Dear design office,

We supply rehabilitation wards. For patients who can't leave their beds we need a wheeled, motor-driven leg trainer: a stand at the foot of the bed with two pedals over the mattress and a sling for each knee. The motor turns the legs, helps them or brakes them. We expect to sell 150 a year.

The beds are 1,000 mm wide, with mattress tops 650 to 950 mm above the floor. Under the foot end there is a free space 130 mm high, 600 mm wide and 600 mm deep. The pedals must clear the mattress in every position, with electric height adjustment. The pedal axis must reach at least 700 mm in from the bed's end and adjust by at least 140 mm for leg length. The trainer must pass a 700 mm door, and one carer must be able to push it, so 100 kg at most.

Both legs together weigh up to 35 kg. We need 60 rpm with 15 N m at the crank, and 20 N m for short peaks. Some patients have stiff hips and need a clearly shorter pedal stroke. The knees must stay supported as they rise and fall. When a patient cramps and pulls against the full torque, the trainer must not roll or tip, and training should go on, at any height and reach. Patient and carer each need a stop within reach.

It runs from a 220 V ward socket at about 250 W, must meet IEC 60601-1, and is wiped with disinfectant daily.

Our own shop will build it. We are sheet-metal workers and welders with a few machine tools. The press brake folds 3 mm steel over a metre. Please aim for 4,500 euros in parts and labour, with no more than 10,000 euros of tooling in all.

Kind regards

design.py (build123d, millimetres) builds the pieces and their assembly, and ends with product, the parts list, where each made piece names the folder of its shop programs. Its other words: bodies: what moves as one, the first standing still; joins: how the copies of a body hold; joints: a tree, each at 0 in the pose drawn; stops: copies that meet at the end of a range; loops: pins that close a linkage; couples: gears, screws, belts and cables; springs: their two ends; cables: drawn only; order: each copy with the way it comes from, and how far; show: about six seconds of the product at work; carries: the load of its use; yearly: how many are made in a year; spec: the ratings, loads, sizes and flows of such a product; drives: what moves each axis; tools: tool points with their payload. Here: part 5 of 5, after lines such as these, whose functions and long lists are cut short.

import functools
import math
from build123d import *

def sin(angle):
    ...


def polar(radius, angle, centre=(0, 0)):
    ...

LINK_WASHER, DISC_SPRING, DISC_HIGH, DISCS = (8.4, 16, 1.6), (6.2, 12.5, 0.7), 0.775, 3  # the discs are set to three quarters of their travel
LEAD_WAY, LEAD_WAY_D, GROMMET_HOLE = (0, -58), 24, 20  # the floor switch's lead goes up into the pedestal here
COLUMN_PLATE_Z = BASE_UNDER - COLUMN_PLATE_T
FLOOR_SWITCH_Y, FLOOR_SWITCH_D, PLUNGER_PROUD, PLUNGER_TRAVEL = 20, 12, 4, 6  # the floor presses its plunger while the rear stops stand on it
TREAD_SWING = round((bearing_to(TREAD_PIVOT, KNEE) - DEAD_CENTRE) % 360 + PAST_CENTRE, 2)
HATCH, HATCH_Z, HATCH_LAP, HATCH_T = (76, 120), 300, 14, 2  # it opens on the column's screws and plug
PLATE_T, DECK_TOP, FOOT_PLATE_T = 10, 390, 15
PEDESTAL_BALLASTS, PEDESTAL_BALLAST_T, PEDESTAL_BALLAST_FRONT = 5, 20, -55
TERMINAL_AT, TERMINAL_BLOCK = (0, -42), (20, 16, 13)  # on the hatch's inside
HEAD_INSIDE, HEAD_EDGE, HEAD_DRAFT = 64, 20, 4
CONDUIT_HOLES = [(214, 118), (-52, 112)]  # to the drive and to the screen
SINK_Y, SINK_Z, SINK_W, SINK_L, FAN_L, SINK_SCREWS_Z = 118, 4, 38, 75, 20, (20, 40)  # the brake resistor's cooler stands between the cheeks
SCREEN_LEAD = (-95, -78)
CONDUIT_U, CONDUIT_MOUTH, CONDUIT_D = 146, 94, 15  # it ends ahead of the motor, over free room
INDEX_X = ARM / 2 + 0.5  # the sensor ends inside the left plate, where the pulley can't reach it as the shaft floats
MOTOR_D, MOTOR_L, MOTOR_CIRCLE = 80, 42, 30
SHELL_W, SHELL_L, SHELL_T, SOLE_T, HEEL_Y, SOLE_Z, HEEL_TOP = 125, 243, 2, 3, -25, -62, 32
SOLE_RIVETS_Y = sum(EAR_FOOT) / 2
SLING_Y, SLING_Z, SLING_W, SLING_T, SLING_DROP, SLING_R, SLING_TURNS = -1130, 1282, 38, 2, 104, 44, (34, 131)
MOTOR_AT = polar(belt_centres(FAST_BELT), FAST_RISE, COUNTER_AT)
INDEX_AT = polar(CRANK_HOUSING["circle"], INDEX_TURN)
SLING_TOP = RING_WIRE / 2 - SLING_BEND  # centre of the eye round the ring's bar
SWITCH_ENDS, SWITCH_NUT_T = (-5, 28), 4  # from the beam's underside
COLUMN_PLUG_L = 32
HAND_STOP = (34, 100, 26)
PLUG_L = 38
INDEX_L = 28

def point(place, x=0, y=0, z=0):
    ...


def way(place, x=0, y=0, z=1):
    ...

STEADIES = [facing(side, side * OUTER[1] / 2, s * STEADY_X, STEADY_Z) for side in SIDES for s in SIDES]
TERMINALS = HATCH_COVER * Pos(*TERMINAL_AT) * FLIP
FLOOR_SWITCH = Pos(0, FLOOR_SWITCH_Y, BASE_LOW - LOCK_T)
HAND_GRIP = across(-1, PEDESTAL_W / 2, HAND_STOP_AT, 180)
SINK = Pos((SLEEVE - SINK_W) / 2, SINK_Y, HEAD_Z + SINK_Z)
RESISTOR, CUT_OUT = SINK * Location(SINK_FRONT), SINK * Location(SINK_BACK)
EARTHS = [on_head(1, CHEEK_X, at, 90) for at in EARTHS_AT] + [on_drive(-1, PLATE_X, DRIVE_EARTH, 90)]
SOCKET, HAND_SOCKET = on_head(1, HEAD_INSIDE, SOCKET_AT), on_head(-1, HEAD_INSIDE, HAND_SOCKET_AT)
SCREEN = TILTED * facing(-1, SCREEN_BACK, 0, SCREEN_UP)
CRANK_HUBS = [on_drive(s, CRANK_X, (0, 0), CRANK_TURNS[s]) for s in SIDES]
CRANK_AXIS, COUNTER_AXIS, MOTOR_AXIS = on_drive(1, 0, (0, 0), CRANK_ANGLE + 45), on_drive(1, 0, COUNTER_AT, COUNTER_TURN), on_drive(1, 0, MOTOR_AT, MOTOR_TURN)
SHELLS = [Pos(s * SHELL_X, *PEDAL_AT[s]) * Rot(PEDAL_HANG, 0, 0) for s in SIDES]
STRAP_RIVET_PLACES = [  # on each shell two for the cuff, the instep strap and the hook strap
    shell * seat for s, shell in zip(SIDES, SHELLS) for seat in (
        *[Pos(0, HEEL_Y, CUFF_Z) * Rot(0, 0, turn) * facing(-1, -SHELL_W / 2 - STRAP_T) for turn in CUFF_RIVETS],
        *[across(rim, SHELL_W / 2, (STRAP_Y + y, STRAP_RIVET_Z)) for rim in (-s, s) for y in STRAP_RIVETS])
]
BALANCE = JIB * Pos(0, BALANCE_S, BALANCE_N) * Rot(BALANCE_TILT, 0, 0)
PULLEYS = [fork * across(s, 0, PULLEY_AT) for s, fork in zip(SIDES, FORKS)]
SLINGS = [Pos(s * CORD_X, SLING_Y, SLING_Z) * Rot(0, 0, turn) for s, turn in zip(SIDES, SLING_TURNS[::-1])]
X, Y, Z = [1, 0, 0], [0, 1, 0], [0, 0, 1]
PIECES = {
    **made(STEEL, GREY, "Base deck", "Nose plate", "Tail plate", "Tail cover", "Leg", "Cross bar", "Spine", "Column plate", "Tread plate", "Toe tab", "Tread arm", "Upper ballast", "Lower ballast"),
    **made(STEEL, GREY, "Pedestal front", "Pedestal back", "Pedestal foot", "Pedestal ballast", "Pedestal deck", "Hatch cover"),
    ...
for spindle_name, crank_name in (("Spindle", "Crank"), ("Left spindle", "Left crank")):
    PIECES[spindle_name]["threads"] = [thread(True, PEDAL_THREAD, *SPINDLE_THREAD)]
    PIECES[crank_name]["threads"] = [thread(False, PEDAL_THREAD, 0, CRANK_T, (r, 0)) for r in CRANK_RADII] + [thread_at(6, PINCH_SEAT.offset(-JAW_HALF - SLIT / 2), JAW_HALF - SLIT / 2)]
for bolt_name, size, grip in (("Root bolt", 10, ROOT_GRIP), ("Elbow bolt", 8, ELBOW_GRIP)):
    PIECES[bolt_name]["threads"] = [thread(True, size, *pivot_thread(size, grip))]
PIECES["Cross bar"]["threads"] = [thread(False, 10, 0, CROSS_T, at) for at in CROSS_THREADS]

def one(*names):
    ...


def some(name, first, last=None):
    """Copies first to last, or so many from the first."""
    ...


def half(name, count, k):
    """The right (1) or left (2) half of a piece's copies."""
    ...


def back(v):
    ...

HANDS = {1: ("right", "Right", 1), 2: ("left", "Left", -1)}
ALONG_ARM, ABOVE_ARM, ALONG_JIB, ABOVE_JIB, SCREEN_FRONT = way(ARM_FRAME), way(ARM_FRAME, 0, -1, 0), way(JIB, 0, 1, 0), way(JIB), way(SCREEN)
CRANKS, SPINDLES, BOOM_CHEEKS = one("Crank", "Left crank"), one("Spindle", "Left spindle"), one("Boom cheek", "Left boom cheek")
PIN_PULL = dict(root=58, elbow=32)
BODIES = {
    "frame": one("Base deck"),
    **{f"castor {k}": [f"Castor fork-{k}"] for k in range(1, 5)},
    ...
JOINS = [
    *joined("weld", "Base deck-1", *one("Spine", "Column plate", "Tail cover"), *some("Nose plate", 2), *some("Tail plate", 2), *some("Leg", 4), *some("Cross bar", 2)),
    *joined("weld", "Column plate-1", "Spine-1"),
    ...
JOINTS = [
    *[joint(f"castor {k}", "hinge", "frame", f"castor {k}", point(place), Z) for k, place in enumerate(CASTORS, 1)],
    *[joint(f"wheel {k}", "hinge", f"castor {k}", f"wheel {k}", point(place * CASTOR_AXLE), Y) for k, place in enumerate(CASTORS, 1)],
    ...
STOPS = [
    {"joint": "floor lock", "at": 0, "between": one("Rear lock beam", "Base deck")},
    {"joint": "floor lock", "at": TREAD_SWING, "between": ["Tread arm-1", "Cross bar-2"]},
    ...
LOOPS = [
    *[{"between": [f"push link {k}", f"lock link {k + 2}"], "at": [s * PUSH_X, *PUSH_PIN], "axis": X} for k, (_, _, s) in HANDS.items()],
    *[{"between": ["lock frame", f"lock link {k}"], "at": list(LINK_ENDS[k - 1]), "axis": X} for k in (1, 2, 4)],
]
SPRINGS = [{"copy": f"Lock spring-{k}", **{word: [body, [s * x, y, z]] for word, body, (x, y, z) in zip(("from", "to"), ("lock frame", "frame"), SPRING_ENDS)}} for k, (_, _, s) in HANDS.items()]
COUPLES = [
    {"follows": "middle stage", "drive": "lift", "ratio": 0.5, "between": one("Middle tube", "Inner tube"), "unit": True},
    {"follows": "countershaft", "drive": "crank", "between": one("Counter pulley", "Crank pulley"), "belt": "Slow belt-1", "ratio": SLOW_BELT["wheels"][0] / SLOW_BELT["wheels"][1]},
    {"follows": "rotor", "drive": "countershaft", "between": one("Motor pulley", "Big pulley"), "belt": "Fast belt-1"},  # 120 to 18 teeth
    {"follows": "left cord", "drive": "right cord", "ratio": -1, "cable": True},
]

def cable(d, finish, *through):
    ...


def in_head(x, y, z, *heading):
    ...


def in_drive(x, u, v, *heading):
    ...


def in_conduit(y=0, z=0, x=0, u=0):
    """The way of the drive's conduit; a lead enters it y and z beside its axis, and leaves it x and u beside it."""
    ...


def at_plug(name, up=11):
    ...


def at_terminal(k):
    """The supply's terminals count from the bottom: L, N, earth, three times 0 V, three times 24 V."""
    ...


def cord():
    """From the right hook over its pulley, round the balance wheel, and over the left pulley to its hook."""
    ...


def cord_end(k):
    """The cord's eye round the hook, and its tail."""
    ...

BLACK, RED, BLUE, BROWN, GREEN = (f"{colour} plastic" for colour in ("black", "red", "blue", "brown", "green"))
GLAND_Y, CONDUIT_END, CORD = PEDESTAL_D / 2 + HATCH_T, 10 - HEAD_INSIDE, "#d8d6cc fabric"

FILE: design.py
CABLES = [
    cable(2.4, BROWN, in_head(-7, 222, 72, back(Y)), in_head(-9, 211, 80), in_head(-22, 211, 86, back(X)), in_head(-33, 211, 74, back(Z)), in_head(-37, 208, 50), at_terminal(1)),
    cable(2.4, BLUE, in_head(-2, 222, 66, back(Y)), in_head(-6, 205, 76), in_head(-22, 205, 86, back(X)), in_head(-33, 205, 74, back(Z)), in_head(-37, 203, 58), at_terminal(2)),
    cable(2.4, GREEN, in_head(3, 222, 48, back(Y)), in_head(6, 209, 62, Z), in_head(22, 207, 84, X), in_head(31, 203, 66, back(Z)), in_head(27, 201, 38.5, back(Z))),
    cable(2.4, GREEN, in_head(26, 179, 38.5, Z), in_head(26, 175, 52, Z), in_head(28, 190, 68), in_head(30, 200, 79, Z), in_head(22, 201.5, 87, back(X)), in_head(-22, 201.5, 87, back(X)), in_head(-36, 200, 72, back(Z)), at_terminal(3)),
    cable(2.4, GREEN, in_head(26, 181, 38.5, Z), in_head(29, 178, 50, Z), in_head(29, 192, 60, Y), in_head(35, 207, 68, Z), in_head(24, 211, 80.5, back(X)), in_head(-24, 214, 81, back(X)), in_head(-44, 216, 104),
          *in_conduit(0, -4, -3, -2), in_drive(-17, CONDUIT_U - 5, 78, back(X)), in_drive(-29, 138, 60, back(Z)), ("arm", point(EARTHS[2], 16.5, 0, 2.5), back(Z))),
    cable(3, BLACK, (*at_terminal(5)[:2], Y), in_head(-36, 199, 85), in_head(-24, 200.5, 91, X), in_head(36, 200.5, 91, X), in_head(54, 190, 96, back(Y)), at_plug("supply")),
    cable(3, RED, (*at_terminal(7)[:2], Y), in_head(-35, 199, 96), in_head(-24, 202, 96, X), in_head(36, 202, 96, X), in_head(56, 191, 101, back(Y)), at_plug("supply")),
    cable(3, BLACK, in_head(4, 199, 114, back(Y)), in_head(3, 190, 106, back(Z)), in_head(18, 207, 99, X), in_head(42, 203, 106), in_head(55, 180, 115, back(Y)), at_plug("stop")),
    cable(3, BLACK, ("head", point(HAND_SOCKET, 0, 0, -10), X), in_head(-40, 218, 72), in_head(-22, 219, 84, X), in_head(26, 218, 83, X), in_head(50, 208, 112), in_head(60, 172, 122, back(Y)), at_plug("hand")),
    cable(2.4, BLACK, ("head", point(RESISTOR, 6, 0, 12), back(Y)), in_head(7, 40, 41), in_head(8, -28, 41, back(Y)), in_head(22, -39, 41.5, X), in_head(44, -36, 52), in_head(54, 10, 96, Y), at_plug("resistor")),
    cable(2.4, BLACK, ("head", point(RESISTOR, -6, 0, 12), back(Y)), in_head(-8, 80, 70, Z), in_head(-10, 104, 108, Y), in_head(-10, 146, 108, Y), in_head(-6, 168, 66, back(Z)), ("head", point(CUT_OUT, 6, 0, 20), back(Y))),
    cable(2.4, BLACK, ("head", point(CUT_OUT, -6, 0, 20), Y), in_head(8, 168, 66, Z), in_head(12, 146, 108, back(Y)), in_head(12, 96, 108, back(Y)), in_head(10, 20, 62), in_head(8, -32, 44, back(Y)), in_head(22, -42.5, 41.5, X),
          in_head(46, -40, 56), in_head(57, 10, 100, Y), at_plug("resistor")),
    cable(2, BLACK, ("head", point(SINK, 0, -SINK_W / 2, SINK_L + FAN_L / 2), back(Y)), in_head(2, 30, 56), in_head(6, -30, 35, back(Y)), in_head(22, -38, 35, X), in_head(50, -28, 50), in_head(58, 24, 116, Y), at_plug("fan")),
    cable(3.5, BLACK, ("head", point(SOCKET, 0, 2, -10), back(X)), in_head(42, -14, 54, Y), in_head(52, 8, 68), in_head(55, 18, 74, Y), at_plug("lift")),
    cable(3, BLACK, ("head", point(SOCKET, 0, -2, -10), back(X)), in_head(42, -14, 46, Y), in_head(50, 14, 52), in_head(55, 38, 50, Y), at_plug("limits")),
    cable(2.4, BLACK, ("head", point(SOCKET, -3, 0, -10), back(X)), in_head(44, -28, 62, Z), in_head(52, -6, 96), in_head(58, 40, 122, Y), at_plug("floor")),
    cable(4, BLACK, in_head(CONDUIT_END, *CONDUIT_HOLES[1], X), in_head(-40, -48, 92, back(Z)), in_head(-40, -44, 56, back(Z)), in_head(-24, -41, 38, X), in_head(26, -41, 38, X), in_head(42, -16, 32, Y), in_head(56, 62, 40, Y), at_plug("screen")),
    cable(5, BLACK, (*at_plug("motor")[:2], X), in_head(58, 196, 81, Y), in_head(34, 214, 94, back(X)), in_head(-22, 214, 99, back(X)),
          *in_conduit(-3, 0, 2.6, -1.4), in_drive(2.6, CONDUIT_U - 11, 64, back(Z)), in_drive(2.6, *polar(MOTOR_D / 2, 191, MOTOR_AT), [0, 0.98, -0.2])),
    cable(4, BLACK, (*at_plug("encoder")[:2], X), in_head(57, 172, 50, Y), in_head(54, 205, 62), in_head(32, 221, 90, back(X)), in_head(-22, 220.5, 97, back(X)),
          *in_conduit(3, 0, -1, 3.2), in_drive(-17, CONDUIT_U + 2, 77, back(X)), in_drive(-36, 165, 71, [0, 0.85, -0.5]), in_drive(-35, *polar(18, 140, MOTOR_AT), [0, 0.77, -0.64])),
    cable(CONDUIT_D, "black rubber", *in_conduit()),
    cable(2.4, BLACK, in_drive(-35, MOTOR_AT[0] - 18, MOTOR_AT[1], back(Y)), in_drive(-40, 110, 24), in_drive(-51, 38, 2, back(Y)), in_drive(-INDEX_X - INDEX_L, *INDEX_AT, X)),
    # the loop behind the screen is the slack for its whole pan
    cable(CONDUIT_D, "black rubber", ("screen", point(SCREEN, *SCREEN_LEAD, 14), back(SCREEN_FRONT)), ("screen", point(SCREEN, *SCREEN_LEAD, -6), back(SCREEN_FRONT)), in_head(-104, 278, 278), in_head(-112, 304, 232),
          in_head(-98, 268, 186), in_head(-88, 190, 190), in_head(-96, 40, 160), in_head(-112, -26, 122), in_head(-HEAD_INSIDE - 6, *CONDUIT_HOLES[1], X), in_head(CONDUIT_END, *CONDUIT_HOLES[1], X)),
    cable(6, "black rubber", ("head", point(SOCKET, 0, 0, PLUG_L), X), in_head(126, -2, 11), in_head(125, 47, -86), ("frame", (100, 53, 775)), ("frame", (82, 62, 584)), ("frame", (68, 92, 450)), ("frame", (20, 146, 210), back(Z)),
          ("frame", (8, 168, 172), Y), ("frame", (0, 184, 250)), ("frame", (0, GLAND_Y + 28, HATCH_Z), back(Y)), ("frame", (0, GLAND_Y - 14, HATCH_Z), back(Y)), ("frame", (0, 14, HATCH_Z + 18)), ("frame", (0, 0, DECK_TOP - COLUMN_PLUG_L), Z)),
    cable(3, BLACK, ("frame", (4.5, 0, DECK_TOP - COLUMN_PLUG_L), back(Z)), ("frame", (20, 24, HATCH_Z)), ("frame", (30, 66, HATCH_Z - 38)), ("frame", point(TERMINALS, -TERMINAL_BLOCK[0] / 2, 0, 5), back(X))),
    cable(4, BLACK, ("lock frame", point(FLOOR_SWITCH, z=SWITCH_ENDS[1]), Z), ("lock frame", (10, FLOOR_SWITCH_Y - 14, 76), [0.5, -0.87, 0]), ("frame", (22, -44, 62), [-0.2, -0.98, 0]), ("frame", (0, LEAD_WAY[1] - 4, COLUMN_PLATE_Z), Z),
          ("frame", (0, LEAD_WAY[1] - 4, 222), Z), ("frame", (-30, 0, 256), Y), ("frame", (-32, 58, 258), Y), ("frame", point(TERMINALS, TERMINAL_BLOCK[0] / 2, 0, 5), X)),
    # the hand stop's lead is coiled, and reaches the patient's hand; it is drawn straight
    cable(5, "black rubber", ("head", point(HAND_SOCKET, 0, 0, PLUG_L), back(X)), in_head(-128, 196, 20, back(Z)), ("frame", (-112, 110, 640)), ("frame", (-100, 76, 350), back(Z)), ("frame", (-86, 54, 318), back(Y)),
          ("frame", point(HAND_GRIP, 0, -HAND_STOP[1] / 2, HAND_STOP[2] / 2), Z)),
    cord(),
    *[cord_end(k) for k in HANDS],
]


def put(names, heading=None, travel=40, **more):
    return {"put": [names] if isinstance(names, str) else names, **({"from": heading, "travel": travel} if heading else {}), **more}


def group(name, steps, heading=None, travel=40, **more):
    return [{"group": name, "steps": steps}, put(f"@{name}", heading, travel, **more)]


def each_side(steps):
    """The same steps on the right and on the left; steps gets the copy's number and the way outward."""
    return [step for k, (_, _, s) in HANDS.items() for step in steps(k, [s, 0, 0])]


DOWN, LEFT, FRONT = back(Z), back(X), back(Y)
SOLE_UP = way(SHELLS[0])

BASE_STEPS = [
    put("Base deck-1"), put("Column plate-1", DOWN, 80), put("Spine-1", DOWN, 80), put(some("Cross bar", 2), X, 330), put(some("Upper ballast", 2), Z), put(some("Lower ballast", 3), DOWN),
    *each_side(lambda k, out: [put([f"Leg-{k}", f"Leg-{k + 2}"], Z, 70), put([f"Nose plate-{k}", f"Tail plate-{k}"], out)]),
    put("Tail cover-1", Z), put("Deck grommet-1", Z),
    *[put([f"Castor {part}-{k}" for part in ("head", "fork", "wheel")], DOWN, 50) for k in range(1, 5)],
]


def link_steps(n):
    """The front (1) or rear (2) axle with its links."""
    return [put(f"Lock axle-{n}"), *each_side(lambda k, out: [put(f"Lock {part}-{2 * n + k - 2}", out) for part in ("circlip", "link", "spacer")])]


TREAD_STEPS = [put("Tread plate-1"), put("Toe tab-1", Z), put(some("Tread arm", 2), DOWN), put("Lock axle-3", X, 190), *each_side(lambda k, out: [put(f"Lock spacer-{k + 4}", out)])]
LOCK_STEPS = [
    put("Front lock beam-1"), put(some("Lock rail", 2), Z), put("Rear lock beam-1", DOWN), put(some("Floor stop", 5), DOWN),
    *group("floor switch", [put(one("Floor switch", "Floor plunger")), put("Floor switch nut-1", DOWN)], Z), put("Floor switch nut-2", DOWN),
    *group("front links", link_steps(1), Z), *group("rear links", link_steps(2), Z), put(some("Rail washer", 4), Z), *each_side(lambda k, out: [put([f"Rail pin-{k}", f"Rail pin-{k + 2}"], out)]),
    *each_side(lambda k, out: [put(f"Push link washer-{k}", back(out), 20), put(f"Push link-{k}", back(out), 20), put(f"Push link screw-{k}", back(out), 30)]),
    *group("tread", TREAD_STEPS, Y, 60), *each_side(lambda k, out: [put(f"Push link washer-{k + 2}", DOWN, 20), put(f"Push link screw-{k + 2}", back(out), 30)]),
]
PEDESTAL_STEPS = [
    put("Pedestal front-1"), put(one("Pedestal foot", "Pedestal deck"), Y, 100), *[put(ballast, Y, 100) for ballast in some("Pedestal ballast", PEDESTAL_BALLASTS)], put("Pedestal back-1", Y, 100),
    *group("column", [put(one("Outer tube", "Outer collar", "Middle tube", "Middle collar", "Inner tube")), put("Collar screw-1", FRONT)], Z, 160),
    put(some("Column screw", 4), DOWN, 310), put("Column plug-1", path=[[0, 0, -45], [0, 100, 0]]), put(some("Steady screw", 2), Y), put(some("Steady screw", 3, 4), FRONT),
    *[put(f"Steady shim-{k}", path=[[0, 0, 40], way(place, z=30)]) for k, place in enumerate(STEADIES, 1)],
    *group("hatch", [put("Hatch cover-1"), put("Gland-1", Y), put("Gland nut-1", FRONT), put("Terminal screw-1", Y), put("Terminal block-1", FRONT), put("Terminal nut-1", FRONT)], Y), put(some("Hatch screw", 4), Y),
]
HEAD_STEPS = [
    put("Head plate-1"), put("Right head cheek-1", Z), put("Arm sleeve-1", LEFT, 60), put("Left head cheek-1", LEFT), put("Shelf-1", Z), put("Rear panel-1", Y), put("Clamp boss-1", LEFT), put(some("Handle post", 2), X),
]
KNUCKLE_STEPS = [
    put(some("Pan stop screw", 2), Z), put("Pan washer-1", Z), *group("knuckle", [put("Knuckle-1"), put("Neck grommet-1", DOWN, 60), put("Pan pin-1", FRONT)], Z), put("Pan washer-2", DOWN, 190), put("Pan nut-1", DOWN, 190),
]
BRAKE_STEPS = [put(one("Brake sink", "Brake fan")), put("Brake resistor-1", FRONT), put(some("Resistor screw", 2), FRONT), put("Brake cut-out-1", Y), put(some("Cut-out screw", 2), Y)]
ELECTRIC_STEPS = [
    *each_side(lambda k, out: [put([f"Rear cheek grommet-{k}", f"Front cheek grommet-{k}"], out)]),
    put("Power supply-1", LEFT), put(some("Supply screw", 4), X, 60),
    *group("brake", BRAKE_STEPS, DOWN, 110), put(some("Sink screw", 2) + some("Earth washer", 2), X), put(some("Earth terminal", 2), X), put(some("Earth screw", 2), X),
    put(some("Board standoff", 4), X), put("Controller board-1", X), put(some("Board screw", 4), X),
    put("Stop contacts-1", path=[[0, -2, 0], [0, 0, -160]]), put(one("Stop button", "Mains inlet"), Y),
    put(half("Head standoff", 6, 1), X), put(half("Head standoff", 6, 2), LEFT),
]
COVER_STEPS = [
    *group("right head cover", [put("Right head cover-1"), put("Lift socket-1", LEFT), put("Socket nut-1", X), put(one("Top seam strip", "Rear seam strip"), LEFT)], X, 80),
    *group("left head cover", [put("Left head cover-1"), put("Head vent hood-1", LEFT), put(some("Head grommet", 2), LEFT), put(some("Conduit ring", 2) + one("Hand socket"), X), put("Socket nut-2", LEFT)], LEFT, 80),
    *each_side(lambda k, out: [put(half("Head cover screw", 6, k), out)]), put(one("Handle", "Lift plug"), X), put(some("Handle screw", 2), X, 60),
    put("Hand plug-1", LEFT), put(one("Hand stop", "Hand stop button"), LEFT),
]
SCREEN_STEPS = [
    put(one("Panel computer", "Touch glass")), put("Bezel-1", SCREEN_FRONT),
    *group("screen back", [put("Screen back-1"), put("Screen grommet-1", back(SCREEN_FRONT)), put("Conduit ring-3", SCREEN_FRONT)], back(SCREEN_FRONT)),
    *group("screen mount", [put("Screen bracket-1"), put("Tongue-1", back(SCREEN_FRONT))], back(SCREEN_FRONT)), put(some("Screen screw", 4), back(SCREEN_FRONT)),
    *each_side(lambda k, out: [put(f"Tilt washer-{k}", out)]),
]


def shaft_steps(kind, shaft, axis):
    return [put(shaft), put(f"{kind} key-1", way(axis, 1, 0, 0), 20), put(f"{kind} pulley-1", X, 100),
            *each_side(lambda k, out: [put(f"{kind} circlip-{k}", out, 70), put([f"{kind} bearing inner-{k}", f"{kind} bearing outer-{k}"], out, 70)])]


def housing_steps(k, out):
    ring = "shim" if k == 1 else "wave washer"
    return [put(one(f"Crank {ring}", f"Counter {ring}"), out, 70), put([f"Crank housing-{k}", f"Counter housing-{k}"], out, 70), put(half("Crank housing screw", 6, k) + half("Counter housing screw", 6, k), out)]

def pedal_steps(k, out):
    near, far = ([f"Pedal bearing {ring}-{n}" for ring in ("inner", "outer")] for n in (2 * k - 1, 2 * k))
    hub = [put(f"Pedal hub-{k}"), put(near, back(out)), put(SPINDLES[k - 1], back(out)), put(far, out), put(f"Pedal circlip-{k}", out)]
    shell = [put(f"Sole-{k}"), put(f"Shell wall-{k}", SOLE_UP), put(f"Sole pad-{k}", SOLE_UP, 110), *[put(f"{name}-{k}", in_place="wound") for name in ("Cuff", "Cuff hook tape", "Hook strap", "Instep strap")],
             *[put(f"Strap rivet-{n + 1}", way(STRAP_RIVET_PLACES[n]), 15) for n in range(6 * k - 6, 6 * k)], put(f"Heel pad-{k}", in_place="wound")]
    return [put(CRANKS[k - 1], out), put(f"Crank washer-{k}", out), put(f"Crank screw-{k}", out), put(f"Pinch screw-{k}", way(CRANK_HUBS[k - 1], 0, 1, 0)),
            *group(f"pedal hub {k}", hub, out), put(f"{HANDS[k][1]} ear-1", out), put(half("Ear screw", 8, k), out),
            *group(f"shell {k}", shell, out, 140), put(half("Sole rivet", 8, k), back(SOLE_UP), 20)]


ARM_STEPS = [
    put("Arm-1"), put("Stop block-1", ALONG_ARM), put(some("Root quadrant", 2), ABOVE_ARM), put("Right drive plate-1", X), put(some("Drive bolt", 3) + one("Idler bolt"), X, 70),
    *group("crankshaft", shaft_steps("Crank", "Crankshaft-1", CRANK_AXIS) + [put("Index magnet-1", LEFT)], LEFT, 100),
    *group("countershaft", shaft_steps("Counter", "Countershaft-1", COUNTER_AXIS), LEFT, 80), *housing_steps(1, X), put("Slow belt-1", in_place="wound"),
    *group("tensioner", [put("Eccentric-1"), put("Idler-1", X)], LEFT, 50), put("Left drive plate-1", LEFT, 70), put(some("Drive nut", 3) + one("Tie nut"), LEFT), *housing_steps(2, LEFT),
    *[put(f"Earth {part}-3", LEFT) for part in ("washer", "terminal", "screw")], put("Index sensor-1", LEFT), put("Index nut-1", LEFT), put(one("Crank motor", "Crank motor shaft"), LEFT, 80), put(some("Crank motor screw", 4), X),
    put(one("Pulley spacer", "Motor pulley"), X), put("Motor pulley screw-1", way(MOTOR_AXIS, 1, 0, 0), 10), put("Big pulley key-1", way(COUNTER_AXIS, 1, 0, 0), 10), put("Big pulley-1", X), put("Big pulley circlip-1", X),
    put("Fast belt-1", in_place="wound"), put("Conduit ring-4", Z),
    *each_side(lambda k, out: [put(half("Drive standoff", 6, k), out)]), *group("right drive cover", [put("Right drive cover-1"), put(one("Nose seam strip", "Tail seam strip"), LEFT)], X, 90),
    *group("left drive cover", [put("Left drive cover-1"), put("Drive vent hood-1", LEFT)], LEFT, 90), *each_side(lambda k, out: [put(half("Drive cover screw", 6, k), out)]),
    *each_side(pedal_steps), put("Guide bush-1", ALONG_ARM, 370), put("Tail slider-1", ALONG_ARM, 50), put(some("Slide strip", 4)[::2], back(ABOVE_ARM), 10), put(some("Slide strip", 4)[1::2], ABOVE_ARM, 10),
]
BOOM_STEPS = [
    put("Boom cheek-1"), put(some("Boom web", 2) + some("Boom bar", 3)[::2] + one("Elbow spacer"), LEFT), put("Left boom cheek-1", LEFT), *each_side(lambda k, out: [put(half("Boom screw", 6, k)[::2], out)]),
]
BELOW_WHEEL = back(way(BALANCE))
BALANCE_STEPS = [put("Balance post-1"), put("Balance wheel-1", BELOW_WHEEL), put("Cord guard-1", BELOW_WHEEL)]
JIB_STEPS = [
    put("Jib-1"), put("Jib end plate-1", back(ABOVE_JIB)), put("Crossbar-1", Z), put("Pin boss-1", LEFT), *each_side(lambda k, out: [put(f"Elbow doubler-{k}", out)]),
    put("Saddle-1", ABOVE_JIB, 60), put("Nut bar-1", back(ABOVE_JIB), 60), put(some("Saddle knob", 2), ABOVE_JIB), put(some("Swivel bush", 2), Z),
    put(some("Swivel sleeve", 2), Z), put(some("Pulley fork", 2), DOWN), put(some("Fork screw", 2), DOWN, 60), put(some("Swivel washer", 2), Z), put(some("Fork nut", 2), Z),
    *[step for k, out in enumerate(map(way, PULLEYS), 1) for step in (
        *group(f"cord pulley {k}", [put(f"Cord pulley-{k}"), put(f"Pulley sleeve-{k}", out)], DOWN), put(f"Pulley axle-{k}", out), put(f"Pulley nut-{k}", back(out), 15))],
]
# Loaded screws without a lock nut take thread-locker. The floor lock's pivots are greased, and resistor and cut-out lie on heat paste.
# A spindle is tightened with a 6 mm key from the crank's inner face. The eccentric is held by its flats while its nut is drawn up.
ORDER = [
    *BASE_STEPS,
    *group("pedestal", PEDESTAL_STEPS, Z), put(some("Pedestal screw", 4), DOWN, 80),
    put(some("Spring post", 2), DOWN, 80), put(some("Lock spring", 2), path=[[0, -5, 0], [0, 0, -80]]),
    *group("floor lock", LOCK_STEPS, DOWN, 100), *each_side(lambda k, out: [put(some(name, 6)[k - 1::2], out) for name in ("Axle sleeve", "Lock axle screw")]),
    *group("head frame", HEAD_STEPS, Z), put(some("Head screw", 4), Z), *KNUCKLE_STEPS,
    *group("arm", ARM_STEPS, back(ALONG_ARM), 380), put(one("Reach stop screw", "Reach knob", "Bush screw"), LEFT), *ELECTRIC_STEPS,
    *each_side(lambda k, out: [put(f"Root washer-{k}", out)]), *group("boom", BOOM_STEPS, ABOVE_ARM, 110), put("Root bolt-1", X, 70), put("Keeper screw-1", X),
    put("Root knob washer-1", LEFT), put("Root knob-1", LEFT), put("Root pin-1", LEFT, 60),
    put("Boom bar-2", ALONG_ARM, 60), *each_side(lambda k, out: [put(f"Boom screw-{3 * k - 1}", out)]),
    *each_side(lambda k, out: [put(f"Elbow washer-{k}", out)]), *group("jib", JIB_STEPS, ABOVE_JIB, 80), put("Elbow bolt-1", LEFT, 80), put("Keeper screw-2", LEFT),
    put("Elbow knob washer-1", X), put("Elbow knob-1", X), put("Elbow pin-1", LEFT),
    *group("balance", BALANCE_STEPS, BELOW_WHEEL), put("Balance screw-1", BELOW_WHEEL),
    put(some("Ferrule", 2), DOWN), *[put([f"Sling ring-{k}", f"Snap hook-{k}"], DOWN) for k in HANDS], put(some("Sling", 2), in_place="threaded"), put(some("Sling hook tape", 2) + some("Sling pad", 2), in_place="wound"),
    *COVER_STEPS, put(some("Tilt pressure washer", 2), Z), *group("screen", SCREEN_STEPS, Z), *[put(disc, X) for disc in some("Disc spring", DISCS)], put("Tilt screw-1", X), put("Tilt lock screw-1", LEFT),
]

product = {
    "name": "Bedside leg trainer",
    "yearly": 150,
    "pieces": PIECES,
    "bodies": BODIES,
    "joins": JOINS,
    "joints": JOINTS,
    "stops": STOPS,
    "loops": LOOPS,
    "springs": SPRINGS,
    "couples": COUPLES,
    "drives": [
        {"joint": "lift", "by": one("Outer tube", "Inner tube"), "rated": 1750, "peak": 2500, "speed": 16},
        {"joint": "crank", "by": one("Crank motor", "Crank motor shaft"), "rated": 15, "peak": 20, "speed": 360},
    ],
    "tools": [
        *[{"on": f"Sole-{k}", "at": point(shell, 0, SOLE_RIVETS_Y, SOLE_Z), "payload_kg": 9} for k, shell in enumerate(SHELLS, 1)],
        *[{"on": f"Sling-{k}", "at": point(place, 0, 0, SLING_TOP - SLING_DROP - SLING_R), "payload_kg": 8.5} for k, place in enumerate(SLINGS, 1)],
    ],
    "cables": CABLES,
    "order": ORDER,
    "show": [
        {"move": {"floor lock": 11}, "seconds": 0.15, "steady": True},
        {"move": {"floor lock": 18, "floor switch": PLUNGER_PROUD}, "seconds": 0.1, "steady": True},
        {"move": {"floor lock": TREAD_SWING}, "seconds": 0.2, "steady": True},
        {"move": {"lift": -110, "screen pan": 30, "screen tilt": 12, "root pin": PIN_PULL["root"], "elbow pin": PIN_PULL["elbow"]}, "seconds": 0.8},
        {"move": {"reach": 90, "boom": 6, "elbow": 4}, "seconds": 0.5},
        {"move": {"boom": 0, "elbow": 0}, "seconds": 0.5},
        {"move": {"root pin": 0, "elbow pin": 0}, "seconds": 0.3},
        *[{"move": {"crank": turn, "right pedal": -turn, "left pedal": -turn, "right cord": 50 * sin(turn / 2) ** 2}, "seconds": 0.9, "steady": True} for turn in (180, 360, 540, 720)],
        {"move": {"lift": 100, "reach": 0, "screen pan": 0, "screen tilt": 0}, "seconds": 1.3},
    ],
    "carries": [{"on": some("Sole", 2), "newtons": 180}, {"on": some("Sling", 2), "newtons": 170}],
    "spec": {
        "grams": 91000, "volts": 220, "watts": 250,
        "loads": [{"on": "Sole-1", "newtons": 310, "way": DOWN}],  # a leg, and the drive's peak torque against it
    },
}
